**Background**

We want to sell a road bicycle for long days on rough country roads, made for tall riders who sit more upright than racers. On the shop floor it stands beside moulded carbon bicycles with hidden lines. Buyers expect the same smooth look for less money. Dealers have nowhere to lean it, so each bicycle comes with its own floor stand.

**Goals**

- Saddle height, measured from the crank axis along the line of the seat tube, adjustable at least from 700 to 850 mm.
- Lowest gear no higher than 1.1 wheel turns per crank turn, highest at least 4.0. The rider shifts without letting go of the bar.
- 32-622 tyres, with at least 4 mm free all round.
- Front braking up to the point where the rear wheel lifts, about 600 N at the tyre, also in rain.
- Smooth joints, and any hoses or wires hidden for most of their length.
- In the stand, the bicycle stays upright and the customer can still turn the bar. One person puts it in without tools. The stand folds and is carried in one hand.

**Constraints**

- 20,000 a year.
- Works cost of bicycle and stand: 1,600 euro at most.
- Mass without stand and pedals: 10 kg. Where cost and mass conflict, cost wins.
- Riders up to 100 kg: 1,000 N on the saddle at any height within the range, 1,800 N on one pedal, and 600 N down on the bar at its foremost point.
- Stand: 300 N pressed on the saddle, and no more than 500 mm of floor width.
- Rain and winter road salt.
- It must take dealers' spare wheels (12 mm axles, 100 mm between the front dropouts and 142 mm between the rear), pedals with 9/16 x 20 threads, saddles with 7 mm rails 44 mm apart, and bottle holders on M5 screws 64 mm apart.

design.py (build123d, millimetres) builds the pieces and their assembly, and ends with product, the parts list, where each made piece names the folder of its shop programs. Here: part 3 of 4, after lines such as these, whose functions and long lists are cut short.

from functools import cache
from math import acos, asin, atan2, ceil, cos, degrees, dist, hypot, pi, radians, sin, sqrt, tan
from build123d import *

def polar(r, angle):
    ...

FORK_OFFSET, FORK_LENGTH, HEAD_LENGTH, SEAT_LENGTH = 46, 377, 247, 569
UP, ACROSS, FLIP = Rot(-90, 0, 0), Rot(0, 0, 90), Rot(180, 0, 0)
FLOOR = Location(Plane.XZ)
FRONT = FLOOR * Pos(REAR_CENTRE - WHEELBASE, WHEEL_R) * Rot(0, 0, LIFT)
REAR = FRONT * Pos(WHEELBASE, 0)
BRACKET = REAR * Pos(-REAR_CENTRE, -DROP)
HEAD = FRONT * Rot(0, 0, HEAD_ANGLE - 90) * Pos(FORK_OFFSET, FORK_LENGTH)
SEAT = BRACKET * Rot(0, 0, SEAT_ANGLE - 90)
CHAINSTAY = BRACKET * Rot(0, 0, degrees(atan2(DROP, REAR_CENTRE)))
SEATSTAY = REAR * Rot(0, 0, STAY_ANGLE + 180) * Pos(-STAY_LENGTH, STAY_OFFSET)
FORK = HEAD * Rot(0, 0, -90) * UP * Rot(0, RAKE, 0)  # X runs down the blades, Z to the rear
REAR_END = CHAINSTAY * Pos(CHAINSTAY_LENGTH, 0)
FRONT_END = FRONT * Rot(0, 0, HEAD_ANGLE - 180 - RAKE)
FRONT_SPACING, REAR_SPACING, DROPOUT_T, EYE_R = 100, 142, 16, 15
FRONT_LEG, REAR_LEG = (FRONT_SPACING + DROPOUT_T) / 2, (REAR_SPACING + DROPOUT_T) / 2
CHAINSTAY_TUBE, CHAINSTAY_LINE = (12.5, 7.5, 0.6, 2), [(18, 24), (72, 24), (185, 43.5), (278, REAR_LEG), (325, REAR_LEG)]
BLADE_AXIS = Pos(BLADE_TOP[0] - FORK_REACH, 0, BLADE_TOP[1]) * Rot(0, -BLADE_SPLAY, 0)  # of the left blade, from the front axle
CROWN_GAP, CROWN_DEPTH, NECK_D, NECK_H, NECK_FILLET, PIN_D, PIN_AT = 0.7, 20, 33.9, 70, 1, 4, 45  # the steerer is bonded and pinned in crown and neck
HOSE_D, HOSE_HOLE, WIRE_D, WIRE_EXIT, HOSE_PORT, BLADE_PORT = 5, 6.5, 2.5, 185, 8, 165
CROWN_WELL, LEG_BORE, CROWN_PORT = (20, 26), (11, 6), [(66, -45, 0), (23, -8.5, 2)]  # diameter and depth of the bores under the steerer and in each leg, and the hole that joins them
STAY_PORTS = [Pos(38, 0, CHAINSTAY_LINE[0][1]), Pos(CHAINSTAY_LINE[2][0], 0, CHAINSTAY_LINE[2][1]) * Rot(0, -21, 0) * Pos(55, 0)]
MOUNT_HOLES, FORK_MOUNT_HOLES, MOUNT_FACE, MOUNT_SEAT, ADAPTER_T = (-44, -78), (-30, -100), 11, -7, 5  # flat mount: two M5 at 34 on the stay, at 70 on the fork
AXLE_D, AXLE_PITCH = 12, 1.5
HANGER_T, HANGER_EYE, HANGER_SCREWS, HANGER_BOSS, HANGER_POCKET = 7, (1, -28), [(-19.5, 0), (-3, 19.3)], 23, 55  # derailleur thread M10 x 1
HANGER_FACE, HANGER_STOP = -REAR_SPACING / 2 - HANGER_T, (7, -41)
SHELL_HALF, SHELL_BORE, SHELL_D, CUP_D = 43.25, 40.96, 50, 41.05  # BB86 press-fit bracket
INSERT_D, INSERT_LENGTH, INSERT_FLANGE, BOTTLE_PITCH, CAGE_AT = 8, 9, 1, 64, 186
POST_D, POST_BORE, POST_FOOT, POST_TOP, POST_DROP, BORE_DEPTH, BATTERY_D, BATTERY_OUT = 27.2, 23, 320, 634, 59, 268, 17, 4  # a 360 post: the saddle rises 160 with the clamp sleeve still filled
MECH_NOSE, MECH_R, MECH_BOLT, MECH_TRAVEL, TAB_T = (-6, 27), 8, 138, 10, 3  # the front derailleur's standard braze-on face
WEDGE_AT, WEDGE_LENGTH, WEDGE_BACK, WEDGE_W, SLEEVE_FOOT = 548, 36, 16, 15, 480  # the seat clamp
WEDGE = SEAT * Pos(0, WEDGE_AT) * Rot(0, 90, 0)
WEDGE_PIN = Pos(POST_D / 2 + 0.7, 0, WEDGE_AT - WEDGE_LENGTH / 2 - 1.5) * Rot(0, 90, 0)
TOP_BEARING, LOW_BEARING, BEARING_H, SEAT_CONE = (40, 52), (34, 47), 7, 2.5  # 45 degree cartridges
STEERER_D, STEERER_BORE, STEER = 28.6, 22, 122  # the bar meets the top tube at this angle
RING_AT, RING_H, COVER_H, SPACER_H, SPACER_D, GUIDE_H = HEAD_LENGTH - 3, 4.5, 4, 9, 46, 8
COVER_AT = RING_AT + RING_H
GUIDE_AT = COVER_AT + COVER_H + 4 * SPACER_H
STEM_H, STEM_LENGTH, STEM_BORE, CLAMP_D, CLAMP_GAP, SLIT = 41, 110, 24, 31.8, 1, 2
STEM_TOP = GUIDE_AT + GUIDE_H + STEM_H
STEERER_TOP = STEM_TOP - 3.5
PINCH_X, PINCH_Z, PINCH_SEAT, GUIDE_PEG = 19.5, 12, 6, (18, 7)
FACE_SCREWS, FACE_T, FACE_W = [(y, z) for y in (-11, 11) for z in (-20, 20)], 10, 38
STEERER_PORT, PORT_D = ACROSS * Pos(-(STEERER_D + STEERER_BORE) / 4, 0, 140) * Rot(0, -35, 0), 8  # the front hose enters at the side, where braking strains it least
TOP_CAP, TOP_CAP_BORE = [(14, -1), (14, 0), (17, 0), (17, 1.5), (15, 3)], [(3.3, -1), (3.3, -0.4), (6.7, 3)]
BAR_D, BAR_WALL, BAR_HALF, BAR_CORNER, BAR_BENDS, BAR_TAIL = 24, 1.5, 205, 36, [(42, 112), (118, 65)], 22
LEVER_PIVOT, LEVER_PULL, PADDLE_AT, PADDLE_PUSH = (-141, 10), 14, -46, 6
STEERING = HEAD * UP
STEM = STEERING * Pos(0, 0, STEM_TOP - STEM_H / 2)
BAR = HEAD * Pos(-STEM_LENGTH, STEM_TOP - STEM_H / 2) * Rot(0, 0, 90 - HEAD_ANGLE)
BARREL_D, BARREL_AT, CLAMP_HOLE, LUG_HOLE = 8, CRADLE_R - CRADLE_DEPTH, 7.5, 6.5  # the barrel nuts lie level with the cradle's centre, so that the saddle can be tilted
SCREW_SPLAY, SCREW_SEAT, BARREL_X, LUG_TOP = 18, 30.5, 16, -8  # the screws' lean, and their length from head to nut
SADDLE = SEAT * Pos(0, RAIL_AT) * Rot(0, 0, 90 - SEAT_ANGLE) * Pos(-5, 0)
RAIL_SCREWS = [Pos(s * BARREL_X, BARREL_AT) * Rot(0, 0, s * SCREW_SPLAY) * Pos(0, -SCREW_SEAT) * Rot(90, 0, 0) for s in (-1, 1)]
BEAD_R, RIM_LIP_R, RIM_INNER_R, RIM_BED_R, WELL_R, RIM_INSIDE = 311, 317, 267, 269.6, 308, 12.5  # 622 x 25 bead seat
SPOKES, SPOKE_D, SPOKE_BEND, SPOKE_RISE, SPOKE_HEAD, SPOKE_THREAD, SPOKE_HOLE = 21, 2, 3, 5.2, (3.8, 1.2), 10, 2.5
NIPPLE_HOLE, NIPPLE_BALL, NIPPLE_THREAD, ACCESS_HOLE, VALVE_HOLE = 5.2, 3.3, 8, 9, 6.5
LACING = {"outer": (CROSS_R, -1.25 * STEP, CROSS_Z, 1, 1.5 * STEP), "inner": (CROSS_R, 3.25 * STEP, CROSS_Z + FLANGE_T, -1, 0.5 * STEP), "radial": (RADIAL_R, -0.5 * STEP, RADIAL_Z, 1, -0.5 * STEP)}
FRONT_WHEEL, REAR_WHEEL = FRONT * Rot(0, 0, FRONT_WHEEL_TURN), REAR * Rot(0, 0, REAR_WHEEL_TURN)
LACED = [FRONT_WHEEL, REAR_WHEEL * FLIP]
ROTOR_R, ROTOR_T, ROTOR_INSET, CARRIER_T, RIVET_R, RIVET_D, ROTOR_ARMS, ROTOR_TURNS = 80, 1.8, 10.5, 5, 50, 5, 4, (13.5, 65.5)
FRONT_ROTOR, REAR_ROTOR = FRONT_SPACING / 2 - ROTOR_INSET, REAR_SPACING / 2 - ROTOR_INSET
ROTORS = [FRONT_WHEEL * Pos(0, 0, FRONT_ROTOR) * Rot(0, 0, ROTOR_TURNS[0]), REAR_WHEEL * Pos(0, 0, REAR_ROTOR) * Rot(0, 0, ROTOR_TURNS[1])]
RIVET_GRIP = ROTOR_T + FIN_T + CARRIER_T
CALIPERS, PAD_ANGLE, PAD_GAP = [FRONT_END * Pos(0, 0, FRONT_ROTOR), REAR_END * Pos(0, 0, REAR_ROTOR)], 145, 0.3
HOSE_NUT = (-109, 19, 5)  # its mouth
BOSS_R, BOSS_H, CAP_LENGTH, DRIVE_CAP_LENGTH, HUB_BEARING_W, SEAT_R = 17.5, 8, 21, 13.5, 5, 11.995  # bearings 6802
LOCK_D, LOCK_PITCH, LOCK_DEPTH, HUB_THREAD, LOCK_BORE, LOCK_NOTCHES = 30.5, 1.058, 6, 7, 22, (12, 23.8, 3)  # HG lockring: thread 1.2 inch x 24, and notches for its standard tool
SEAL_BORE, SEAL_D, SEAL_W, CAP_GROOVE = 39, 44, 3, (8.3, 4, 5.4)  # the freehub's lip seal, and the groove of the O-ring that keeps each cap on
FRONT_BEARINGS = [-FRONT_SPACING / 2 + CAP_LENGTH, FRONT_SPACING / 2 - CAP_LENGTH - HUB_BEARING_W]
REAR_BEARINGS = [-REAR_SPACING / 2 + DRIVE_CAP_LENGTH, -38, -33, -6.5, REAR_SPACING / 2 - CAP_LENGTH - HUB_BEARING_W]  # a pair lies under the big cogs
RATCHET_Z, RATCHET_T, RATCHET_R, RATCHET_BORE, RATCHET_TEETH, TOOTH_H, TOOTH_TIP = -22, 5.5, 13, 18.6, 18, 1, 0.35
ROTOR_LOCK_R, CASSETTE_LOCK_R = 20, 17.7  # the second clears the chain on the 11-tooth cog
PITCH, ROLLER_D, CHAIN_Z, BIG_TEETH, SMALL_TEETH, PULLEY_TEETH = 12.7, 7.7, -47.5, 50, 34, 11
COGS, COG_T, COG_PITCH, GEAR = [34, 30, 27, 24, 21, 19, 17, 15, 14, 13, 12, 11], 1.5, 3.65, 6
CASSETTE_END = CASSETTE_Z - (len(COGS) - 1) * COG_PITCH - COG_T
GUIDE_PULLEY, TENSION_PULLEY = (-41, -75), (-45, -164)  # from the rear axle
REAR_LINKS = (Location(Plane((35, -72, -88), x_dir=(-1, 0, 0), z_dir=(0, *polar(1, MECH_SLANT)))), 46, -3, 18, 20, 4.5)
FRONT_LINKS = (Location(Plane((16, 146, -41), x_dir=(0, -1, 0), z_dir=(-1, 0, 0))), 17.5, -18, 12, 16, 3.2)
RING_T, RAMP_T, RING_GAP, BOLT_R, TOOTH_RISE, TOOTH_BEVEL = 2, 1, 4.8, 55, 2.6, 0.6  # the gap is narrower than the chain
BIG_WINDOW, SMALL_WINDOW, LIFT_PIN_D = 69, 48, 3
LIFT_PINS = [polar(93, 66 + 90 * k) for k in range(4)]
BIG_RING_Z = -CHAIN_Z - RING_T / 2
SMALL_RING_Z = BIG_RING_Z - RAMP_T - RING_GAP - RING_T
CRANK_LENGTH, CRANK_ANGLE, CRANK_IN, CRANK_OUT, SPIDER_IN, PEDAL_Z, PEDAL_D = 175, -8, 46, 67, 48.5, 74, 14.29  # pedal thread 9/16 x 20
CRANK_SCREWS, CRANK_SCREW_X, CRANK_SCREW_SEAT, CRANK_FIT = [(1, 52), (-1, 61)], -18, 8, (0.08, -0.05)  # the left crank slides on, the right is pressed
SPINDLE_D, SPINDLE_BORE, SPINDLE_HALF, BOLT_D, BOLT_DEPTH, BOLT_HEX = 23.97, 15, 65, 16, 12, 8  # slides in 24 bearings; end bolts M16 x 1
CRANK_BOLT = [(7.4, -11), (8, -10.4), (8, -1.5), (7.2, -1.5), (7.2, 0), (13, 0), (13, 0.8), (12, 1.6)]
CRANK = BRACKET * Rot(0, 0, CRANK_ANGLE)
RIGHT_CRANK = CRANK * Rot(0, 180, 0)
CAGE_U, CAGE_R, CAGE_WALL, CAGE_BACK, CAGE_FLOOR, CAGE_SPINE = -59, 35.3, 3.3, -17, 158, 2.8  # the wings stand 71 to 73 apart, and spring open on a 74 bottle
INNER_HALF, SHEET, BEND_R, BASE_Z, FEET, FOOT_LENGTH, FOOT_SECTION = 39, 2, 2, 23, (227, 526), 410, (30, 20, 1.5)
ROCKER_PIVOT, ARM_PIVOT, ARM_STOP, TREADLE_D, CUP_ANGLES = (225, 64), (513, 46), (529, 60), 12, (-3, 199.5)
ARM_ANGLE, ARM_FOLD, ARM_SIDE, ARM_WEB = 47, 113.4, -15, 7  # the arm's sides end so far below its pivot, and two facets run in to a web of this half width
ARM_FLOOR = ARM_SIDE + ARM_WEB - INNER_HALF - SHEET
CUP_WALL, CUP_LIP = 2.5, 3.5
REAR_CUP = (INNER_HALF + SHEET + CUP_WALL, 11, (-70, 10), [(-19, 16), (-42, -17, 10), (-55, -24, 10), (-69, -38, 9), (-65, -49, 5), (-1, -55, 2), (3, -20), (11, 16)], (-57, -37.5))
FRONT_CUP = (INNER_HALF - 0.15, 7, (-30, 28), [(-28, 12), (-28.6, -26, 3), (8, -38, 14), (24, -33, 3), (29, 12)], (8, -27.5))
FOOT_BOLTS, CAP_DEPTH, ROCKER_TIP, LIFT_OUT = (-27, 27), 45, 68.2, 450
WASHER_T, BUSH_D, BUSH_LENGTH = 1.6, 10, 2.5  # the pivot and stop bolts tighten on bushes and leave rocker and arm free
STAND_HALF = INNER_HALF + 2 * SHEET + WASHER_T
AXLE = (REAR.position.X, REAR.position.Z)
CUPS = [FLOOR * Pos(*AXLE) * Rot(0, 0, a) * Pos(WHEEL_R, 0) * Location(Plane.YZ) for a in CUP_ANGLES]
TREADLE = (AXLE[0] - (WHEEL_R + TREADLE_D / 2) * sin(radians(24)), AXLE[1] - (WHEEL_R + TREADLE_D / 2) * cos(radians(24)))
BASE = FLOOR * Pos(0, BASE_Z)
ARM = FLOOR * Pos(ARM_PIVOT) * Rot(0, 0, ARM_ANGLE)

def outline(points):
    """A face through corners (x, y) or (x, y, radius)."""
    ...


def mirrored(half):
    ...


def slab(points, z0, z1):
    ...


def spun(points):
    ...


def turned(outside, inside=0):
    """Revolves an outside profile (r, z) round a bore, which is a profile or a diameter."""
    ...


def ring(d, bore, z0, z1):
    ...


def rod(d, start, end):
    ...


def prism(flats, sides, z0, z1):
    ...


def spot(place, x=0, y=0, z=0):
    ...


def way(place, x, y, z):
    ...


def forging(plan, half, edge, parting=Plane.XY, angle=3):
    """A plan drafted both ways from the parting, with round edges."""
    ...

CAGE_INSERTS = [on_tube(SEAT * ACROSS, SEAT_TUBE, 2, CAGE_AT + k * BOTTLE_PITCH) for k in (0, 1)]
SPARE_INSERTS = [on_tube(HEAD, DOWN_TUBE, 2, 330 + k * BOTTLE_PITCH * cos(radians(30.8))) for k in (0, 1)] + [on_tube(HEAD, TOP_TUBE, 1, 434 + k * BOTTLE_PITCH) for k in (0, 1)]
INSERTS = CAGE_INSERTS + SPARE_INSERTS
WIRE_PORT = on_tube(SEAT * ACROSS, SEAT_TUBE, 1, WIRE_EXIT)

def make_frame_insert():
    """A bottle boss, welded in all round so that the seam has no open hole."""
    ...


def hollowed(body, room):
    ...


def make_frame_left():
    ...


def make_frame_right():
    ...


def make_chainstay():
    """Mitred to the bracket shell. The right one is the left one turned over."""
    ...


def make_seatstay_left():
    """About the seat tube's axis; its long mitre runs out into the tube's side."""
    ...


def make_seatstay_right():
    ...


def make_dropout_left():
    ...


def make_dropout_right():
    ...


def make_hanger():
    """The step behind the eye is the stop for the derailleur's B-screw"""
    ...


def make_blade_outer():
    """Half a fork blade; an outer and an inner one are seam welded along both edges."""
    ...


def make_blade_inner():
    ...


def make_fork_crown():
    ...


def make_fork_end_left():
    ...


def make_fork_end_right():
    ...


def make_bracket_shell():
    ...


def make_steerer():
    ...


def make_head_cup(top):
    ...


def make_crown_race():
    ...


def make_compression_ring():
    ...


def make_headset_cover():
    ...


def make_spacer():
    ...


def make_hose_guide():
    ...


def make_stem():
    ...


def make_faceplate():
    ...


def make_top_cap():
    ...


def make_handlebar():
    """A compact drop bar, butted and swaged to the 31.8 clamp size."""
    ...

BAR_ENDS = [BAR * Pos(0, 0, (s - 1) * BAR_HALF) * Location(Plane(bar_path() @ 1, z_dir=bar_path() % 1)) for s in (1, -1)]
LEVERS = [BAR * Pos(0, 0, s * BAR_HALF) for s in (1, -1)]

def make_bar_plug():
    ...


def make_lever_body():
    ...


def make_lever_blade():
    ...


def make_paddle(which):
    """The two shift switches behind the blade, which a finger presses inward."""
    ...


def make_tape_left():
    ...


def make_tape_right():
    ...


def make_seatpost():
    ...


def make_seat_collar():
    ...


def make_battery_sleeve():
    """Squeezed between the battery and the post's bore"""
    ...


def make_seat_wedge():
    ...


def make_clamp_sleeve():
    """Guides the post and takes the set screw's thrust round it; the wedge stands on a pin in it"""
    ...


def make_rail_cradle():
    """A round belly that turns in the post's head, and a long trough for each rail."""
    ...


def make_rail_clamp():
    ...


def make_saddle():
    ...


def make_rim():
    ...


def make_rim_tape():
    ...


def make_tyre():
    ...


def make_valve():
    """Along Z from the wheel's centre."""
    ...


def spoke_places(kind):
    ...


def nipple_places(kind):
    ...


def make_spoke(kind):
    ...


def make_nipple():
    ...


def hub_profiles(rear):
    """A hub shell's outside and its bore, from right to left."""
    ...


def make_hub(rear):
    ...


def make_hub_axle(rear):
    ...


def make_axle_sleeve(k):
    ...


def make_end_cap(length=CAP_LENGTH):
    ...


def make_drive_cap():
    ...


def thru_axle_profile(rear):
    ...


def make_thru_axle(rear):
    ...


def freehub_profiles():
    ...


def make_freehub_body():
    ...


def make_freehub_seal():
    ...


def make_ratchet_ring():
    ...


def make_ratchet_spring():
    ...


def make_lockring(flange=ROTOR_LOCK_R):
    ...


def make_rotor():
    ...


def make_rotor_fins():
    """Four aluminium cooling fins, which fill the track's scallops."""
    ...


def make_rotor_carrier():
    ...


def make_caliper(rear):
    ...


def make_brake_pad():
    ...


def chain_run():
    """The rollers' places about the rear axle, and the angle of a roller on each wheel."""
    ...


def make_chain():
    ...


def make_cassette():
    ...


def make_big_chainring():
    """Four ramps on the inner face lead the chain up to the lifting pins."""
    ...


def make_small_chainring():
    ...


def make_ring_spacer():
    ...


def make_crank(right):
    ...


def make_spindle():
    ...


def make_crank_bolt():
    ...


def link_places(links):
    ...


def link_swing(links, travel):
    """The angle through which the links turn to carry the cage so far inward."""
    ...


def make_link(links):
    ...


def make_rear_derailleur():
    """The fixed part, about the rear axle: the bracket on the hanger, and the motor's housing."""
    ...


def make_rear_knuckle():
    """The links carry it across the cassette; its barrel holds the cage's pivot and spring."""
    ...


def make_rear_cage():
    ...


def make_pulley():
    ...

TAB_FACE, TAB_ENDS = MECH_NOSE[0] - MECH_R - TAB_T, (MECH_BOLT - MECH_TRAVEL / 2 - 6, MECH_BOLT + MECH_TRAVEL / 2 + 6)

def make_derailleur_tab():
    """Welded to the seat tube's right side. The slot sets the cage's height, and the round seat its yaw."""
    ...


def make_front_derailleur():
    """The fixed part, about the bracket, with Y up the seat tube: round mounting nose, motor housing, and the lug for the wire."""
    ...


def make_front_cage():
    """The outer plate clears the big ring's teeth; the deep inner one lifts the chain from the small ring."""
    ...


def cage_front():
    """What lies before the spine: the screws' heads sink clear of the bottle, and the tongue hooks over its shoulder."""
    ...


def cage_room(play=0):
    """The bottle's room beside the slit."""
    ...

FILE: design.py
def make_bottle_cage():
    side = [(-32, 258, 3), (-48, 266, 30), (-72, 273, 25), (-99, 260, 8), (-99, 245, 6), (-93, 226, 5), (-99, 217, 6), (-98, 199, 20), (-73, 172, 30), (-52, 150, 14), (-19, 165, 6), (-19, 260, 2)]
    windows = [[(-31, 242, 4), (-52, 259, 30), (-73, 266, 22), (-93, 254, 5), (-84, 223, 3), (-92, 212, 5), (-91, 200, 10), (-73, 183, 2)], [(-31, 219, 1.5), (-61, 178, 6), (-51, 165, 3), (-31, 174, 3)]]
    spine = [(-28, 165), (CAGE_BACK, 167, 3), (CAGE_BACK, 193, 3), (-20, 200, 6), (-20, 232, 6), (CAGE_BACK, 241, 3), (CAGE_BACK, 260, 3), (-28, 260)]
    tongue = [(-30, 250), (-18, 250), (-18, 262, 20), (-21, 283, 25), (-28, 294.5, 20), (-34.5, 301.5, 1.2), (-40, 297)]
    with BuildPart() as part:
        add(Pos(CAGE_U, 0) * UP * spun([(0, CAGE_FLOOR - 5), (CAGE_R + CAGE_WALL - 0.6, CAGE_FLOOR - 3), (CAGE_R + CAGE_WALL + 0.4, 280), (0, 280)]))
        add(forging(side, 45, 0, angle=0.7), mode=Mode.INTERSECT)
        add([slab(window, -45, 45) for window in windows], mode=Mode.SUBTRACT)
        add([forging(spine, 10, 0, angle=0.6), forging(tongue, 6, 0, angle=0.6)])
        add(cage_front(), mode=Mode.SUBTRACT)
        add(cage_room(), mode=Mode.SUBTRACT)
        add([rod(5.5, (-24, CAGE_AT + k * BOTTLE_PITCH, 0), (-14, CAGE_AT + k * BOTTLE_PITCH, 0)) for k in (0, 1)], mode=Mode.SUBTRACT)
    return part.part


# ---- Stand
def holed(points, holes):
    with BuildSketch() as sketch:
        add(outline(points))
        for x, y, d in holes:
            with Locations((x, y)):
                Circle(d / 2, mode=Mode.SUBTRACT)
    return sketch.face()


def channel(side, half):
    """A folded U with its web at y = 0 and both flanges cut to the side."""
    outer = [(-half, 200), (-half, 0, BEND_R + SHEET), (half, 0, BEND_R + SHEET), (half, 200)]
    inner = [(half - SHEET, 200), (half - SHEET, SHEET, BEND_R), (SHEET - half, SHEET, BEND_R), (SHEET - half, 200)]
    with BuildPart() as part:
        extrude(side, half + 1, both=True)
        add(Plane.ZY * slab(outer + inner, -600, 600), mode=Mode.INTERSECT)
    return part.part


def base_side():
    bolts = [(x, y - BASE_Z, 6.5) for x, y in (ROCKER_PIVOT, ARM_PIVOT, ARM_STOP)]
    with BuildSketch() as side:
        add(holed([(212, 0), (542, 0), (542, 49, 4), (428, 49, 4), (417, 62, 12), (325, 49, 40), (212, 49, 4)], bolts + [(x, 41, 5) for x in (251, 270)]))
        add(outline([(334, 45, 3), (349, 29, 10), (419, 29, 11), (417, 56, 11)]), mode=Mode.SUBTRACT)  # hand hold
    return side.face()


def base_floor():
    """What is cut from the base's web: the slot for the tyre, and the holes for the feet."""
    with BuildSketch() as cuts:
        with Locations((AXLE[0], 0)):
            RectangleRounded(212, 38, 10)
        with Locations(*[(x, y) for x in FEET for y in FOOT_BOLTS]):
            Circle(3.25)
    return cuts.sketch


def make_stand_base():
    with BuildPart() as part:
        add(channel(base_side(), STAND_HALF))
        extrude(Plane.XZ * base_floor(), -SHEET, mode=Mode.SUBTRACT)
    return part.part


def cup_bolt(k, place):
    x, z = (REAR_CUP, FRONT_CUP)[k][-1]
    return spot(place.inverse() * CUPS[k], x, 0, z)[:2]

def arm_panels():
    """The half web, a facet and a side in the flat, each from y = 0 at the bend before it, with the width between its bends; and the length of each bend."""
    setback = (BEND_R + SHEET) * tan(radians(22.5))
    run = INNER_HALF + SHEET - ARM_WEB
    web, facet, drop = ARM_WEB - setback, run * sqrt(2) - 2 * setback, ARM_SIDE + setback
    bends = [(268, 294), (44, 304)]
    (a0, a1), (b0, b1) = bends
    side = [(-16, drop, 13), (b1, drop), (b1, drop + 3), (324, -3, 9), (317, 17, 6), (-16, 17, 15)]
    stop = spot(ARM.inverse() * FLOOR, *ARM_STOP)[:2]
    with BuildSketch() as plate:
        add(holed(side, [(0, 0, BUSH_D + 0.5), (*cup_bolt(0, ARM), 6.5), (255, 9, 5), (233, -5, 5)]))
        SlotArc(Edge.make_circle(hypot(*stop), start_angle=-80, end_angle=degrees(atan2(stop[1], stop[0])) - 0.7), BUSH_D + 0.5, mode=Mode.SUBTRACT)  # the notch that rests on the stop
    faces = [outline([(a0, 0), (a1, 0), (a1, web), (a0, web)]),
             outline([(a0, 0), (a1, 0), (a1, 4), (b1, facet - 4), (b1, facet), (b0, facet), (b0, facet - 3), (70, facet - 10, 20), (222, facet - 12, 60), (a0, 14, 20)]), Pos(0, -drop) * plate.face()]
    return faces, (web, facet), bends


def make_stand_arm():
    """A channel with faceted corners, whose web is cut away for the tyre."""
    faces, widths, bends = arm_panels()
    place = Pos(0, ARM_FLOOR) * Rot(90, 0, 0) * Pos(0, 0, -SHEET)
    with BuildPart() as part:
        for face, width, ends in zip(faces, (*widths, 0), (*bends, None)):
            add(place * Solid.extrude(face, (0, 0, SHEET)))
            if ends:
                axis = Pos(0, width, -BEND_R)
                strip = Plane.XZ * outline([(ends[0], BEND_R), (ends[1], BEND_R), (ends[1], BEND_R + SHEET), (ends[0], BEND_R + SHEET)])
                add(place * axis * Solid.revolve(strip, 45, Axis((0, 0, 0), (-1, 0, 0))))
                place *= axis * Rot(-45, 0, 0) * Pos(0, 0, BEND_R)
        mirror(about=Plane.XY)
    return part.part


def make_rocker_plate():
    holes = [(*ROCKER_PIVOT, BUSH_D + 0.5), (*TREADLE, 8.3), (*cup_bolt(1, FLOOR), 6.5)]
    with BuildPart() as part:
        extrude(holed([(213, 52, 10), (279, 26, 4), (289, 42, 5), (276, 70, 10), (220, 116, 30), (171, 256, 14), (113, 255, 10), (113, 229, 10), (149.5, 229, 8)], holes), SHEET)
    return part.part


TREADLE_PROFILE = [(4, -INNER_HALF - SHEET - 1), (4, -INNER_HALF), (TREADLE_D / 2, -INNER_HALF), (TREADLE_D / 2, INNER_HALF), (4, INNER_HALF), (4, INNER_HALF + SHEET + 1)]


def make_treadle():
    """The tyre rests on it, and so presses the front cup home"""
    return turned(TREADLE_PROFILE)


def make_pivot_bush():
    return ring(BUSH_D, 6.2, 0, BUSH_LENGTH)


def cup_skin(cup, inset):
    """A cup, filled, or the room in it: two sides, two facets and a back, which flare into a lip at the upper end."""
    half, back, (x0, x1), *_ = cup
    lip = 1 if cup is REAR_CUP else -1
    sections = []
    for x, flare in ((x0 - 40, 0), (x1 - 11, 0), (x1 - 1, CUP_LIP), (x1 + 40, CUP_LIP)) if lip > 0 else ((x0 - 40, CUP_LIP), (x0 + 1, CUP_LIP), (x0 + 11, 0), (x1 + 40, 0)):
        w, z = half - inset, back + flare - inset
        corners = [(w + 0.8, -100), (w, -19 + flare - 0.41 * inset, 5 - inset), (half - 19 - back - 0.41 * inset, z, 5 - inset)]
        sections.append((Plane.YZ.offset(x) * outline(corners + [(-c[0], *c[1:]) for c in corners[::-1]])).outer_wire())
    return Solid.make_loft(sections, ruled=True)


def cup_room(cup):
    """Two notched ribs take the tyre, and keep the wheel upright"""
    notch = Rot(0, -90, 0) * slab(mirrored([(0, -16.1, 16), (-26, -16.5, 3), (-26, -60), (20, -60)]), -20, 20)
    ribs = [Plane.XZ * slab([(x - 0.7, -27), (x + 0.7, -27), (x + 1.1, 21), (x - 1.1, 21)], -61, 61) & notch for x in (-7, 0)]
    return cup_skin(cup, CUP_WALL).cut(*ribs)


def cup_blank(cup):
    return hollowed(cup_skin(cup, 0) & Plane.XZ * slab(cup[3], -60, 60), cup_room(cup))


def make_cup(cup):
    x, z = cup[-1]
    with BuildPart() as part:
        add(cup_blank(cup))
        add(rod(6.5, (x, -50, z), (x, 50, z)), mode=Mode.SUBTRACT)
    return part.part


def make_foot():
    w, h, wall = FOOT_SECTION
    with BuildPart() as part:
        with BuildSketch():
            RectangleRounded(w, h, 4)
            RectangleRounded(w - 2 * wall, h - 2 * wall, 4 - wall, mode=Mode.SUBTRACT)
        extrude(amount=FOOT_LENGTH / 2, both=True)
        add([rod(d, (0, 0, z), (0, s * h, z)) for z in FOOT_BOLTS for d, s in ((6.5, 1), (12, -1))], mode=Mode.SUBTRACT)
    return part.part


def foot_cap_bodies():
    """The cap from its mouth at z = 0, and the room in it."""
    w, h, _ = FOOT_SECTION
    low = h / 2 - BASE_Z
    with BuildPart() as body:
        extrude(outline([(-24, low, 2), (24, low, 2), (21, 19, 7), (-21, 19, 7)]), CAP_DEPTH + 3, taper=0.5)
        fillet(body.edges().group_by(Axis.Z)[-1], 1.4)
        for x in range(-14, 15, 4):  # tread
            extrude(Pos(x, 19, CAP_DEPTH + 4) * outline([(-1.2, -2), (1.2, -2), (1.2, 3), (-1.2, 3)]), -CAP_DEPTH - 2, taper=0.5, mode=Mode.SUBTRACT)
    with BuildPart() as room:
        x, y = w / 2 - 0.05, h / 2 - 0.05
        half = [(21, -y), (20.3, -1), (x, -1), (x, 1), (20.1, 1), (18.7, 14.8), (8, 14.8), (8, y), (6, y), (6, 14.8)]  # ribs grip the tube
        extrude(outline(half + [(-a, b) for a, b in half[::-1]]), CAP_DEPTH, taper=0.5)
    return body.part, room.part


def make_foot_cap():
    return hollowed(*foot_cap_bodies())


# ---- Standard parts
def cap_screw(d, length):
    head = {4: 7, 5: 8.5, 6: 10}[d]
    return turned([(d / 2, -length), (d / 2, 0), (head / 2, 0), (head / 2, d, 0.4)]) - prism(d - 1, 6, d * 0.45, d)


def button_screw(d, length):
    head = {4: 7.6, 5: 9.5, 6: 10.5}[d]
    return turned([(d / 2, -length), (d / 2, 0), (head / 2, 0), (head / 2, 0.1 * d), (0.38 * d, 0.55 * d)]) - prism(d - 2, 6, 0.2 * d, d)


def solid_rivet(d, grip):
    return turned([(0.4 * d, -grip - 0.6 * d), (0.87 * d, -grip), (d / 2, -grip), (d / 2, 0), (0.87 * d, 0), (0.4 * d, 0.6 * d)])


def headset_rings(bore, outside):
    """The inner and outer ring of the top cartridge; the lower one is turned over."""
    a, b, c, h = bore / 2, outside / 2, SEAT_CONE, BEARING_H
    track = [(a + 2.6, 0), (a + 4, h / 2 + 0.5), (a + 3.2, h)]
    return spun([(a, 0), *track, (a + c, h), (a, h - c)]), spun([(b - c, 0), (b, c), (b, h), *[(r + 0.04, z) for r, z in track[::-1]]])


# ---- Helpers for the lists below
def copies(name, first, last=None):
    """Name-1 to Name-first, or Name-first to Name-last."""
    return [f"{name}-{k}" for k in (range(first, last + 1) if last else range(1, first + 1))]


def put(names, place, x, y, z, travel=40):
    return {"put": names if isinstance(names, list) else [names], "from": way(place, x, y, z), "travel": travel}


def moved(names, place, *moves):
    return {"put": names if isinstance(names, list) else [names], "path": [tuple(Vector(spot(place, *move)) - place.position) for move in moves]}


def made(material, finish, *names, **more):
    return {name: {"folder": name.lower().replace(" ", "_"), "material": material, "finish": finish, **more} for name in names}


def thread(male, d, pitch, start, end):
    return {"male": male, "d": d, "pitch": pitch, "from": start, "to": end}


def lock_thread(mouth, length):
    return thread(False, LOCK_D, LOCK_PITCH, [0, 0, mouth], [0, 0, mouth + length])


def axle_thread(rear):
    profile = thru_axle_profile(rear)
    return thread(True, AXLE_D, AXLE_PITCH, [0, 0, profile[0][1]], [0, 0, profile[2][1]])


def hinge(name, on, place, **more):
    return {"name": name, "type": "hinge", "on": on, "moves": name, "at": spot(place), "axis": way(place, 0, 0, 1), **more}


def parallelogram(end, place, links, travels):
    """The hinges of a derailleur, whose motor turns the first link; a loop closes the second."""
    driven, idle = (place * p for p in link_places(links))
    return [hinge(f"{end} shift", "frame", driven, range=sorted(link_swing(links, t) for t in travels), holds_by=[f"{end.title()} link-1", f"{end.title()} derailleur-1"]),
            hinge(f"{end} link", "frame", idle), hinge(f"{end} knuckle", f"{end} shift", driven * Pos(links[1], 0))]


def link_loop(end, place, links):
    pin = place * link_places(links)[1] * Pos(links[1], 0)
    return {"between": [f"{end} link", f"{end} knuckle"], "at": spot(pin), "axis": way(pin, 0, 0, 1)}


def hose(d, *through):
    return {"d": d, "finish": "black rubber", "through": [[body, spot(place, *at), way(place, *heading)] for body, place, at, heading in through]}


def wheel_copies(k):
    """The rivets, spokes and nipples of the front wheel (k = 1) or the rear wheel (k = 2), and its single pieces."""
    n = SPOKES // 3
    return (copies("Rivet", ROTOR_ARMS * (k - 1) + 1, ROTOR_ARMS * k), [c for kind in LACING for c in copies(f"Spoke {kind}", n * k - n + 1, n * k)], [c for j in (k, k + 2, k + 4) for c in copies("Nipple", n * j - n + 1, n * j)],
            [f"{name}-{k}" for name in ("Rim", "Rim tape", "Tyre", "Valve", "Valve nut", "Rotor", "Rotor fins", "Rotor carrier", "Lockring")])


def nipple_step(name, seat, wheel):
    """In through the access hole, and then on to the spoke."""
    out = (seat.position - wheel.position).normalized()
    along = Vector(way(seat, 0, 0, 1)) * 15
    return {"put": [name], "path": [tuple(along), tuple(out * 25 - along), tuple(out * 45)]}


def wheel_steps(k, place):
    rivets, spokes, nipples, _ = wheel_copies(k)
    seats = [p for kind in LACING for p in nipple_places(kind)[(k - 1) * SPOKES // 3:k * SPOKES // 3]]
    return [put(f"Rim-{k}", place, 0, 0, 1, 100), {"put": spokes, "in_place": "threaded"}, *[nipple_step(name, seat, place) for name, seat in zip(nipples, seats)],
            {"put": [f"Rim tape-{k}"], "in_place": "wound"}, put(f"Valve-{k}", place, 1, 0, 0, 90), moved(f"Valve nut-{k}", place, (-32, 0, 0), (0, 0, 80)), put(f"Tyre-{k}", place, 0, 0, 1, 60),
            {"group": f"rotor {k}", "steps": [put(names, place, 0, 0, 1) for names in (f"Rotor carrier-{k}", f"Rotor fins-{k}", f"Rotor-{k}", rivets)]},
            put(f"@rotor {k}", place, 0, 0, 1), put(f"Lockring-{k}", place, 0, 0, 1)]


def cap_steps(k, name, side):
    return [{"group": f"cap {k}", "steps": [put(name, *side), put(f"Cap ring-{k}", *side[:3], -side[3])]}, put(f"@cap {k}", *side)]


def bearing(k):
    return [f"Hub bearing outer-{k}", f"Hub bearing inner-{k}"]


if __name__ == "__main__":
    spacer, plug, lever, blade, pad, pulley, bush = make_spacer(), make_bar_plug(), make_lever_body(), make_lever_blade(), make_brake_pad(), make_pulley(), make_pivot_bush()
    rim, rim_tape, tyre, valve, nipple = make_rim(), make_rim_tape(), make_tyre(), make_valve(), make_nipple()
    spoke = {kind: make_spoke(kind) for kind in LACING}
    rotor, fins, carrier, lockring, end_cap, ratchet = make_rotor(), make_rotor_fins(), make_rotor_carrier(), make_lockring(), make_end_cap(), make_ratchet_ring()
    rocker, foot, foot_cap, ring_spacer, crank_bolt = make_rocker_plate(), make_foot(), make_foot_cap(), make_ring_spacer(), make_crank_bolt()
    insert, chainstay, outer_blade, inner_blade = make_frame_insert(), make_chainstay(), make_blade_outer(), make_blade_inner()
    front_paddle, rear_paddle, front_link, rear_link = make_paddle("front"), make_paddle("rear"), make_link(FRONT_LINKS), make_link(REAR_LINKS)
    top_inner, top_outer = headset_rings(*TOP_BEARING)
    low_inner, low_outer = headset_rings(*LOW_BEARING)
    hub_inner, hub_outer = ring(17.9, 15, 0, HUB_BEARING_W), ring(24, 18.2, 0, HUB_BEARING_W)
    bracket_cup = turned([(CUP_D / 2, SHELL_HALF - 9), (CUP_D / 2, SHELL_HALF), (22, SHELL_HALF), (22, SHELL_HALF + 2)], 30)
    bracket_race = ring(29.8, 24, CRANK_IN - 9, CRANK_IN)
    expander = turned([(STEERER_BORE / 2, -35), (STEERER_BORE / 2, 0), (14.2, 0), (14.2, 0.8)], 6)
    rivet, lift_pin, cap_ring = solid_rivet(RIVET_D, RIVET_GRIP), solid_rivet(LIFT_PIN_D, RING_T), Solid.make_torus(8, 0.5)
    barrel_nut = rod(BARREL_D, (0, -7, 0), (0, 7, 0)) - ring(5, 0, -5, 5)
    top_bolt = turned([(3, -25), (3, -3.72), (6.72, 0)]) - prism(4, 6, -3, 0)
    nut = prism(10, 6, 0, 5.2).fuse(ring(9, 0, 5.2, 7)) - ring(6, 0, 0, 7)
    m5x12, m5x16, m5x20, m5x25, m5x35 = (cap_screw(5, length) for length in (12, 16, 20, 25, 35))
    m4x16, m5x8, m5x10, m6x12, m6x16, m6x20 = (button_screw(*size) for size in ((4, 16), (5, 8), (5, 10), (6, 12), (6, 16), (6, 20)))
    washer = ring(12, 6.4, 0, WASHER_T)
    bearings = [FRONT * Pos(0, 0, z) for z in FRONT_BEARINGS] + [REAR * Pos(0, 0, z) for z in REAR_BEARINGS]
    caps = [place * Pos(0, 0, spacing / 2 - CAP_LENGTH) for place, spacing in ((FRONT, FRONT_SPACING), (FRONT * FLIP, FRONT_SPACING), (REAR, REAR_SPACING))] + [bearings[2] * FLIP]
    top_seat, low_seat = STEERING * Pos(0, 0, HEAD_LENGTH - BEARING_H - 0.5), STEERING * Pos(0, 0, BEARING_H + 0.5) * FLIP
    pads = [place * Rot(0, 0, PAD_ANGLE) * turn for place in CALIPERS for turn in (Pos(), FLIP)]
    pulleys = [REAR * Pos(*at, CHAIN_Z) * Rot(0, 0, turn) for at, turn in zip((TENSION_PULLEY, GUIDE_PULLEY), chain_run()[1][1:3])]
    ring_bolts = [RIGHT_CRANK * Pos(*polar(BOLT_R, 45 + 90 * k), SMALL_RING_Z) for k in range(4)]
    feet = [FLOOR * Pos(x, BASE_Z - FOOT_SECTION[1] / 2) for x in FEET]
    blades = [FRONT_END * turn * BLADE_AXIS for turn in (Pos(), FLIP)]
    # The stand's bolts: each one's place, and the thickness that it grips.
    sides = [(at, STAND_HALF, SHEET + BUSH_LENGTH + 2 * WASHER_T) for at in (ROCKER_PIVOT, ARM_PIVOT, ARM_STOP)]
    sides += [(cup_bolt(0, FLOOR), REAR_CUP[0] + 0.2, SHEET + CUP_WALL + 0.2), (cup_bolt(1, FLOOR), INNER_HALF + SHEET, SHEET + CUP_WALL + 0.15)]
    bolts = [(FLOOR * Pos(*at) * turn * Pos(0, 0, half), grip) for at, half, grip in sides for turn in (Pos(), FLIP)]
    bolts += [(FLOOR * Pos(x, BASE_Z - FOOT_SECTION[2], z) * Rot(90, 0, 0), SHEET + FOOT_SECTION[2]) for x in FEET for z in FOOT_BOLTS]

    assembly = Compound(children=[
        CHAINSTAY * make_frame_left(),  # Frame left-1
        CHAINSTAY * make_frame_right(),  # Frame right-1
        *[CHAINSTAY * turn * chainstay for turn in (Pos(), FLIP)],  # Chainstay
        SEAT * UP * make_seatstay_left(),  # Seatstay left-1
        SEAT * UP * make_seatstay_right(),  # Seatstay right-1
        REAR_END * make_dropout_left(),  # Dropout left-1
        REAR_END * make_dropout_right(),  # Dropout right-1
        REAR_END * Pos(0, 0, HANGER_FACE) * make_hanger(),  # Hanger-1
        *[REAR_END * Pos(*at, -REAR_SPACING / 2 - DROPOUT_T) * FLIP * m4x16 for at in HANGER_SCREWS],  # Hanger screw
        BRACKET * make_bracket_shell(),  # Bracket shell-1
        *[place * insert for place in INSERTS],  # Frame insert
        *[place * Pos(0, 0, INSERT_FLANGE) * m5x8 for place in SPARE_INSERTS],  # Blanking screw
        WIRE_PORT * turned([(3.1, -4), (3.1, 0), (4.5, 0), (4, 1)], WIRE_D),  # Wire grommet-1
        SEAT * make_bottle_cage(),  # Bottle cage-1
        *[place * Pos(0, 0, INSERT_FLANGE + CAGE_SPINE) * m5x10 for place in CAGE_INSERTS],  # Mount screw
        FORK * make_fork_crown(),  # Fork crown-1
        *[place * outer_blade for place in blades],  # Blade outer
        *[place * FLIP * inner_blade for place in blades],  # Blade inner
        FRONT_END * make_fork_end_left(),  # Fork end left-1
        FRONT_END * make_fork_end_right(),  # Fork end right-1
        STEERING * make_steerer(),  # Steerer-1
        STEERING * Pos(0, 16, PIN_AT) * Rot(90, 0, 0) * ring(PIN_D, 0, 0, 32),  # Steerer pin-1

        STEERING * make_crown_race(),  # Crown race-1
        STEERING * make_head_cup(False),  # Lower cup-1
        STEERING * Pos(0, 0, HEAD_LENGTH) * FLIP * make_head_cup(True),  # Top cup-1
        STEERING * STEERER_PORT * ring(PORT_D + 0.2, HOSE_D, -7.5, 7.5),  # Hose grommet-1
        top_seat * top_outer,  # Top bearing outer-1
        top_seat * top_inner,  # Top bearing inner-1
        low_seat * low_outer,  # Lower bearing outer-1
        low_seat * low_inner,  # Lower bearing inner-1
        STEERING * Pos(0, 0, RING_AT) * make_compression_ring(),  # Compression ring-1
        STEERING * Pos(0, 0, COVER_AT) * make_headset_cover(),  # Headset cover-1
        *[STEERING * Pos(0, 0, COVER_AT + COVER_H + k * SPACER_H) * spacer for k in range(4)],  # Spacer
        STEERING * Pos(0, 0, GUIDE_AT) * make_hose_guide(),  # Hose guide-1
        STEM * make_stem(),  # Stem-1
        *[STEM * Pos(PINCH_X, -PINCH_SEAT, z) * Rot(90, 0, 0) * m5x16 for z in (-PINCH_Z, PINCH_Z)],  # Pinch screw
        STEERING * Pos(0, 0, STEERER_TOP) * expander,  # Expander-1
        STEERING * Pos(0, 0, STEM_TOP) * make_top_cap(),  # Top cap-1
        STEERING * Pos(0, 0, STEM_TOP + TOP_CAP[-1][1]) * top_bolt,  # Top bolt-1
        STEM * Pos(-STEM_LENGTH, 0) * Rot(90, 0, 0) * make_faceplate(),  # Faceplate-1
        *[STEM * Pos(-STEM_LENGTH - CLAMP_GAP - FACE_T, y, z) * Rot(0, -90, 0) * m5x20 for y, z in FACE_SCREWS],  # Face screw
        BAR * make_handlebar(),  # Handlebar-1
        BAR * make_tape_left(),  # Tape left-1
        BAR * make_tape_right(),  # Tape right-1
        *[place * plug for place in BAR_ENDS],  # Bar plug
        *[place * lever for place in LEVERS],  # Lever body
        *[place * blade for place in LEVERS],  # Lever blade
        *[place * front_paddle for place in LEVERS],  # Front paddle
        *[place * rear_paddle for place in LEVERS],  # Rear paddle
        SEAT * UP * make_seatpost(),  # Seatpost-1
        SEAT * UP * Pos(0, 0, POST_FOOT - BATTERY_OUT) * ring(BATTERY_D, 0, 0, 160),  # Battery-1
        SEAT * UP * Pos(0, 0, POST_FOOT) * make_battery_sleeve(),  # Battery sleeve-1
        SEAT * UP * Pos(0, 0, SEAT_LENGTH) * make_seat_collar(),  # Seat collar-1
        SEAT * UP * Pos(0, 0, WEDGE_AT) * make_seat_wedge(),  # Seat wedge-1
        SEAT * UP * make_clamp_sleeve(),  # Clamp sleeve-1
        SEAT * UP * WEDGE_PIN * ring(3, 0, 0, 8),  # Wedge pin-1
        WEDGE * Pos(0, 0, WEDGE_BACK + 8) * (ring(6, 0, -8, 0) - prism(3, 6, -3.5, 0)),  # Wedge screw-1
        SADDLE * UP * make_rail_cradle(),  # Rail cradle-1
        SADDLE * UP * make_rail_clamp(),  # Rail clamp-1
        *[SADDLE * place * m5x35 for place in RAIL_SCREWS],  # Rail screw
        *[SADDLE * place * Pos(0, 0, -SCREW_SEAT) * barrel_nut for place in RAIL_SCREWS],  # Barrel nut
        SADDLE * UP * make_saddle(),  # Saddle-1
        *[place * rim for place in LACED],  # Rim
        *[place * rim_tape for place in LACED],  # Rim tape
        *[place * tyre for place in LACED],  # Tyre
        *[place * Rot(0, 90, 0) * valve for place in LACED],  # Valve
        *[place * Rot(0, 90, 0) * ring(10, 6, RIM_INNER_R - 4.05, RIM_INNER_R - 0.05) for place in LACED],  # Valve nut
        *[place * spoke["outer"] for place in spoke_places("outer")],  # Spoke outer
        *[place * spoke["inner"] for place in spoke_places("inner")],  # Spoke inner
        *[place * spoke["radial"] for place in spoke_places("radial")],  # Spoke radial
        *[place * nipple for kind in LACING for place in nipple_places(kind)],  # Nipple
        FRONT_WHEEL * make_hub(False),  # Front hub-1
        REAR_WHEEL * make_hub(True),  # Rear hub-1
        *[place * hub_outer for place in bearings],  # Hub bearing outer
        *[place * hub_inner for place in bearings],  # Hub bearing inner
        FRONT * make_hub_axle(False),  # Front axle-1
        REAR * make_hub_axle(True),  # Rear axle-1
        bearings[2] * Pos(0, 0, HUB_BEARING_W) * make_axle_sleeve(0),  # Short sleeve-1
        bearings[4] * Pos(0, 0, HUB_BEARING_W) * make_axle_sleeve(2),  # Long sleeve-1
        *[place * end_cap for place in caps[:3]],  # End cap
        caps[3] * make_drive_cap(),  # Drive cap-1
        *[place * Pos(0, 0, sum(CAP_GROOVE[1:]) / 2) * cap_ring for place in caps],  # Cap ring
        REAR_WHEEL * Pos(0, 0, RATCHET_Z + TOOTH_H / 2 - SEAL_W) * make_freehub_seal(),  # Freehub seal-1
        REAR_WHEEL * make_freehub_body(),  # Freehub body-1
        *[REAR_WHEEL * Pos(0, 0, RATCHET_Z) * turn * ratchet for turn in (FLIP, Pos())],  # Ratchet ring
        REAR_WHEEL * Pos(0, 0, RATCHET_Z + RATCHET_T + TOOTH_H / 2) * make_ratchet_spring(),  # Ratchet spring-1
        REAR_WHEEL * make_cassette(),  # Cassette-1
        *[place * rotor for place in ROTORS],  # Rotor
        *[place * fins for place in ROTORS],  # Rotor fins
        *[place * carrier for place in ROTORS],  # Rotor carrier
        *[place * Pos(*polar(RIVET_R, 360 * k / ROTOR_ARMS), ROTOR_T / 2) * rivet for place in ROTORS for k in range(ROTOR_ARMS)],  # Rivet
        *[place * Pos(0, 0, -ROTOR_T / 2) * lockring for place in ROTORS],  # Lockring
        REAR_WHEEL * Pos(0, 0, CASSETTE_END) * FLIP * make_lockring(CASSETTE_LOCK_R),  # Cassette lockring-1
        FRONT * Pos(0, 0, FRONT_SPACING / 2 + DROPOUT_T) * make_thru_axle(False),  # Front thru axle-1
        REAR * Pos(0, 0, REAR_SPACING / 2 + DROPOUT_T) * make_thru_axle(True),  # Rear thru axle-1
        CALIPERS[0] * make_caliper(False),  # Front caliper-1
        CALIPERS[1] * make_caliper(True),  # Rear caliper-1
        *[place * pad for place in pads],  # Brake pad
        *[FRONT_END * Pos(x, MOUNT_FACE + ADAPTER_T, FRONT_LEG) * UP * m5x12 for x in FORK_MOUNT_HOLES],  # Front caliper screw
        *[REAR_END * Pos(x, MOUNT_SEAT, REAR_LEG) * Rot(90, 0, 0) * m5x25 for x in MOUNT_HOLES],  # Rear caliper screw
        *[BRACKET * turn * bracket_cup for turn in (Pos(), FLIP)],  # Bracket cup
        *[BRACKET * turn * bracket_race for turn in (Pos(), FLIP)],  # Bracket race
        CRANK * make_spindle(),  # Spindle-1
        CRANK * make_crank(False),  # Crank left-1
        RIGHT_CRANK * make_crank(True),  # Crank right-1
        *[place * Pos(0, 0, CRANK_OUT) * crank_bolt for place in (CRANK, RIGHT_CRANK)],  # Crank bolt
        *[CRANK * Pos(CRANK_SCREW_X, s * CRANK_SCREW_SEAT, z) * Rot(-90 * s, 0, 0) * m5x20 for s, z in CRANK_SCREWS],  # Crank screw
        RIGHT_CRANK * Pos(0, 0, BIG_RING_Z) * make_big_chainring(),  # Big chainring-1
        *[RIGHT_CRANK * Pos(*at, BIG_RING_Z + RING_T) * lift_pin for at in LIFT_PINS],  # Lifting pin
        RIGHT_CRANK * Pos(0, 0, SMALL_RING_Z) * make_small_chainring(),  # Small chainring-1
        *[place * Pos(0, 0, RING_T) * ring_spacer for place in ring_bolts],  # Ring spacer
        *[place * FLIP * m6x20 for place in ring_bolts],  # Ring screw
        REAR * Pos(0, 0, CHAIN_Z) * make_chain(),  # Chain-1
        REAR * make_rear_derailleur(),  # Rear derailleur-1
        *[REAR * place * rear_link for place in link_places(REAR_LINKS)],  # Rear link
        REAR * make_rear_knuckle(),  # Rear knuckle-1
        REAR * make_rear_cage(),  # Rear cage-1
        *[place * pulley for place in pulleys],  # Pulley
        SEAT * make_front_derailleur(),  # Front derailleur-1
        *[SEAT * place * front_link for place in link_places(FRONT_LINKS)],  # Front link
        SEAT * make_front_cage(),  # Front cage-1
        SEAT * UP * make_derailleur_tab(),  # Derailleur tab-1
        SEAT * UP * Pos(TAB_FACE, MECH_NOSE[1], MECH_BOLT) * Rot(0, -90, 0) * m5x12,  # Derailleur screw-1
        BASE * make_stand_base(),  # Stand base-1
        ARM * make_stand_arm(),  # Stand arm-1
        *[FLOOR * Pos(0, 0, z) * rocker for z in (INNER_HALF, -INNER_HALF - SHEET)],  # Rocker plate
        FLOOR * Pos(TREADLE) * make_treadle(),  # Treadle-1
        CUPS[0] * make_cup(REAR_CUP),  # Wheel cup-1
        CUPS[1] * make_cup(FRONT_CUP),  # Front cup-1
        *[place * foot for place in feet],  # Foot
        *[place * Rot(0, turn, 0) * Pos(0, 0, FOOT_LENGTH / 2 - CAP_DEPTH) * foot_cap for place in feet for turn in (0, 180)],  # Foot cap
        *[place * m6x16 for place, _ in bolts[:6]],  # Long bolt
        *[place * m6x12 for place, _ in bolts[6:]],  # Short bolt
        *[place * FLIP * Pos(0, 0, SHEET + WASHER_T) * bush for place, _ in bolts[:6]],  # Pivot bush
        *[place * FLIP * Pos(0, 0, z) * washer for z in (SHEET, SHEET + WASHER_T + BUSH_LENGTH) for place, _ in bolts[:6]],  # Stand washer
        *[place * FLIP * Pos(0, 0, grip) * nut for place, grip in bolts],  # Stand nut
    ])

    COMPOSITE, ALLOY, HARD_ALLOY = "PA6-GF30", "aluminium 6061-T6", "aluminium 7075-T6"
    PAINT, BLACK, ANODISED, PLASTIC, BRIGHT = "#3b3b3e paint", "#1e1e20 paint", "#1e1e20 anodised aluminium", "#1c1c1e plastic", "stainless steel"
    LEFT, RIGHT = (FRONT, 0, 0, 1), (FRONT, 0, 0, -1)
    ABOVE, BELOW = (HEAD, 0, 1, 0), (HEAD, 0, -1, 0)
    lever_unit = "hydraulic brake and shift lever with band clamp and coin cells"
    caliper_unit, mech_unit = "flat-mount hydraulic disc caliper with pads", "electronic rear derailleur 12-speed 7.4 V with mounting bolt"
    bracket_unit, front_mech_unit = "press-fit bottom bracket bearing 24 x 41", "electronic front derailleur 7.4 V"

    def hose_start(k, side):
        """From a lever, under the tape and the stem, and down through the headset."""
        return [(f"lever {k}", LEVERS[k - 1], (*LEVER_PIVOT, 0), (1, 0, 0)), ("steering", LEVERS[k - 1], (-80, 4, -side * 11), (1, 0, -side * 0.2)),
                ("steering", BAR, (-36, 0, side * (BAR_HALF - 14.6)), (1, 0, 0)), ("steering", BAR, (-14.6, 0, side * (BAR_HALF - BAR_CORNER)), (0, 0, -side)),
                ("steering", BAR, (-14.6, -2, side * 90), (0, 0, -side)), ("steering", BAR, (-20, -12, side * 52), (-0.3, -0.5, -side)), ("steering", STEM, (-112, -side * 14, -34), (1, side * 0.5, 0)),
                ("steering", STEERING, (-36, -side * 2.8, GUIDE_AT + 6), (1, 0, 0)), ("steering", STEERING, (-17.2, -side * 2.8, GUIDE_AT - 4), (0, 0, -1)),
                ("steering", STEERING, (-17.2, -side * 2.8, HEAD_LENGTH - 30), (0, 0, -1))]

    def in_chainstay(turn):
        """In at the bracket's end and out before the dropout."""
        place = CHAINSTAY * turn
        way_in, way_out = (place * port for port in STAY_PORTS)
        return [("frame", way_in, (-1.5, 0, -9), (0.3, 0, 1)), ("frame", way_in, (4, 0, -1), (1, 0, 0.4)), *[("frame", place, (x, 0, z), (1, 0, 0.2)) for x, z in CHAINSTAY_LINE[1:3]],
                ("frame", way_out, (-6, 0, -1), (1, 0, -0.4)), ("frame", way_out, (2, 0, -9), (0.6, 0, -1)), ("frame", way_out, (12, 0, -13), (1, 0, 0))]

    def hose_end(k, body):
        """Into a caliper, and to the piston behind each pad."""
        return [(body, CALIPERS[k], HOSE_NUT, (1, 0, 0)), *[(f"pad {j + 1}", pads[j], (x, 0, 5), (-1, 0, 0)) for j, x in ((2 * k, 88), (2 * k + 1, 86))]]

    def stay_steps(side, k):
        steps = [put(f"Dropout {side}-1", *LEFT), put(f"Chainstay-{k}", CHAINSTAY, -1, 0, 0), put(f"Seatstay {side}-1", SEATSTAY, -1, 0, 0)]
        return [{"group": f"stays {side}", "steps": steps}, put(f"@stays {side}", CHAINSTAY, 1, 0, 0, 70)]

    def blade_steps(k, side):
        return [put(f"Blade inner-{k}", blades[k - 1], 0, 0, -1, 15), put(f"Fork end {side}-1", blades[k - 1], 0, 0, 1), put(f"Blade outer-{k}", blades[k - 1], 0, 0, 1)]

    crown_way = Vector(CROWN_PORT[0]) - Vector(CROWN_PORT[1])
    rear_travel, front_travel = [(GEAR + 1 - len(COGS)) * COG_PITCH, GEAR * COG_PITCH], [0, BIG_RING_Z - SMALL_RING_Z]  # over all twelve cogs and both rings
    spring_seat = RATCHET_Z + RATCHET_T + TOOTH_H / 2
    lockring_thread = thread(True, LOCK_D, LOCK_PITCH, [0, 0, -LOCK_DEPTH], [0, 0, -1.5])
    product = {
        "name": "Endurance road bicycle in a stand",
        "yearly": 20000,
        "pieces": {
            **made("aluminium 6061-T4", PAINT, "Frame left", "Frame right", "Blade outer", "Blade inner", "Frame insert"),
            **made(ALLOY, PAINT, "Chainstay", "Seatstay left", "Seatstay right", "Dropout left", "Bracket shell", "Derailleur tab", "Lower cup", "Top cup", "Fork crown", "Fork end left"),
            **made(ALLOY, PAINT, "Dropout right", threads=[thread(False, AXLE_D, AXLE_PITCH, [0, 0, -REAR_SPACING / 2], [0, 0, -REAR_SPACING / 2 - DROPOUT_T])]),
            **made(ALLOY, PAINT, "Fork end right", threads=[thread(False, AXLE_D, AXLE_PITCH, [0, 0, -FRONT_SPACING / 2], [0, 0, -FRONT_SPACING / 2 - DROPOUT_T])]),
            **made(ALLOY, ANODISED, "Stem", "Faceplate", "Top cap", "Clamp sleeve", "Rail cradle", "End cap", "Drive cap", "Short sleeve", "Long sleeve", "Ring spacer", "Hanger"),
            **made(HARD_ALLOY, ANODISED, "Steerer", "Seat wedge", "Seatpost", "Rail clamp", "Front axle", "Rear axle", "Crank left", "Crank right", "Big chainring", "Small chainring", "Rotor carrier"),
            **made(HARD_ALLOY, ANODISED, "Front hub", threads=[lock_thread(hub_profiles(False)[0][-1][1], -HUB_THREAD)]),
            **made(HARD_ALLOY, ANODISED, "Rear hub", threads=[lock_thread(hub_profiles(True)[0][-1][1], -HUB_THREAD)]),
            **made(HARD_ALLOY, ANODISED, "Freehub body", threads=[lock_thread(freehub_profiles()[0][0][1], LOCK_DEPTH)]),
            **made(HARD_ALLOY, ANODISED, "Lockring", threads=[lockring_thread]),
            **made(ALLOY, ANODISED, "Crank bolt", threads=[thread(True, BOLT_D, 1, [0, 0, CRANK_BOLT[0][1]], [0, 0, -1.5])]),
            **made("alloy steel 42CrMo4", "zinc steel", "Spindle", threads=[thread(False, BOLT_D, 1, [0, 0, s * SPINDLE_HALF], [0, 0, s * (SPINDLE_HALF - BOLT_DEPTH)]) for s in (-1, 1)]),
            **made(HARD_ALLOY, "aluminium", "Front thru axle", threads=[axle_thread(False)]), **made(HARD_ALLOY, "aluminium", "Rear thru axle", threads=[axle_thread(True)]),
            **made(COMPOSITE, PLASTIC, "Compression ring", "Headset cover", "Spacer", "Hose guide", "Bottle cage", "Wheel cup", "Front cup"),
            **made("mild steel S235", BLACK, "Stand base", "Stand arm", "Rocker plate", "Foot"), **made("cold-heading steel C10C", "zinc steel", "Treadle"),
            **made("aluminium 5052-H32", "aluminium", "Rotor fins"), **made("brass C360", "brass", "Pivot bush"),
            **made("stainless steel 304", "blackened steel", "Spoke outer", "Spoke inner", "Spoke radial", flexible=True),  # hard-drawn wire, tensioned to about 1,100 N
            **made("aluminium 6063-T6", "#35322f paint", "Rim"), **made("stainless steel 420", BRIGHT, "Rotor"),
            **made("sintered steel", "steel", "Ratchet ring"), **made("stainless steel 304", BRIGHT, "Ratchet spring"),
            **made("TPE", "black rubber", "Foot cap", "Bar plug", "Seat collar", "Battery sleeve"),
            "Tyre": {"bought": "tubeless road tyre 32-622", "material": "rubber", "finish": "#2b2b2d rubber", "grams": 300},
            "Rim tape": {"bought": "tubeless rim tape", "material": "PET", "finish": PLASTIC, "flexible": True},
            "Valve": {"bought": "tubeless Presta valve", "finish": BLACK, "grams": 6, "threads": [thread(True, 6, 0.8, [0, 0, 250], [0, 0, 280])]},
            "Valve nut": {"bought": "Presta valve nut", "finish": BLACK, "grams": 1, "threads": [thread(False, 6, 0.8, [0, 0, RIM_INNER_R - 4], [0, 0, RIM_INNER_R])]},
            "Nipple": {"bought": "spoke nipple 14G", "finish": BLACK, "grams": 0.4, "threads": [thread(False, SPOKE_D, 0.45, [0, 0, -NIPPLE_THREAD], [0, 0, 0.8])]},
            "Handlebar": {"bought": "compact drop handlebar 420 mm, clamp 31.8", "material": ALLOY, "finish": BLACK, "grams": 290},
            "Saddle": {"bought": "road saddle with 7 mm rails", "finish": "#242426 plastic", "grams": 230},
            **{f"Tape {side}": {"bought": "foam handlebar tape", "material": "foam", "finish": "#262628 rubber"} for side in ("left", "right")},
            "Lever body": {"bought": lever_unit, "finish": "#262628 rubber", "grams": 150}, "Lever blade": {"bought": lever_unit, "finish": BLACK, "grams": 39},
            **{f"{end} paddle": {"bought": lever_unit, "finish": PLASTIC, "grams": 3} for end in ("Front", "Rear")},
            "Front caliper": {"bought": caliper_unit, "finish": "#343236 paint", "grams": 130},

            "Rear caliper": {"bought": caliper_unit, "finish": "#343236 paint", "grams": 115, "threads": [thread(False, 5, 0.8, [x, MOUNT_FACE, REAR_LEG - REAR_ROTOR], [x, MOUNT_FACE + 11, REAR_LEG - REAR_ROTOR]) for x in MOUNT_HOLES]},
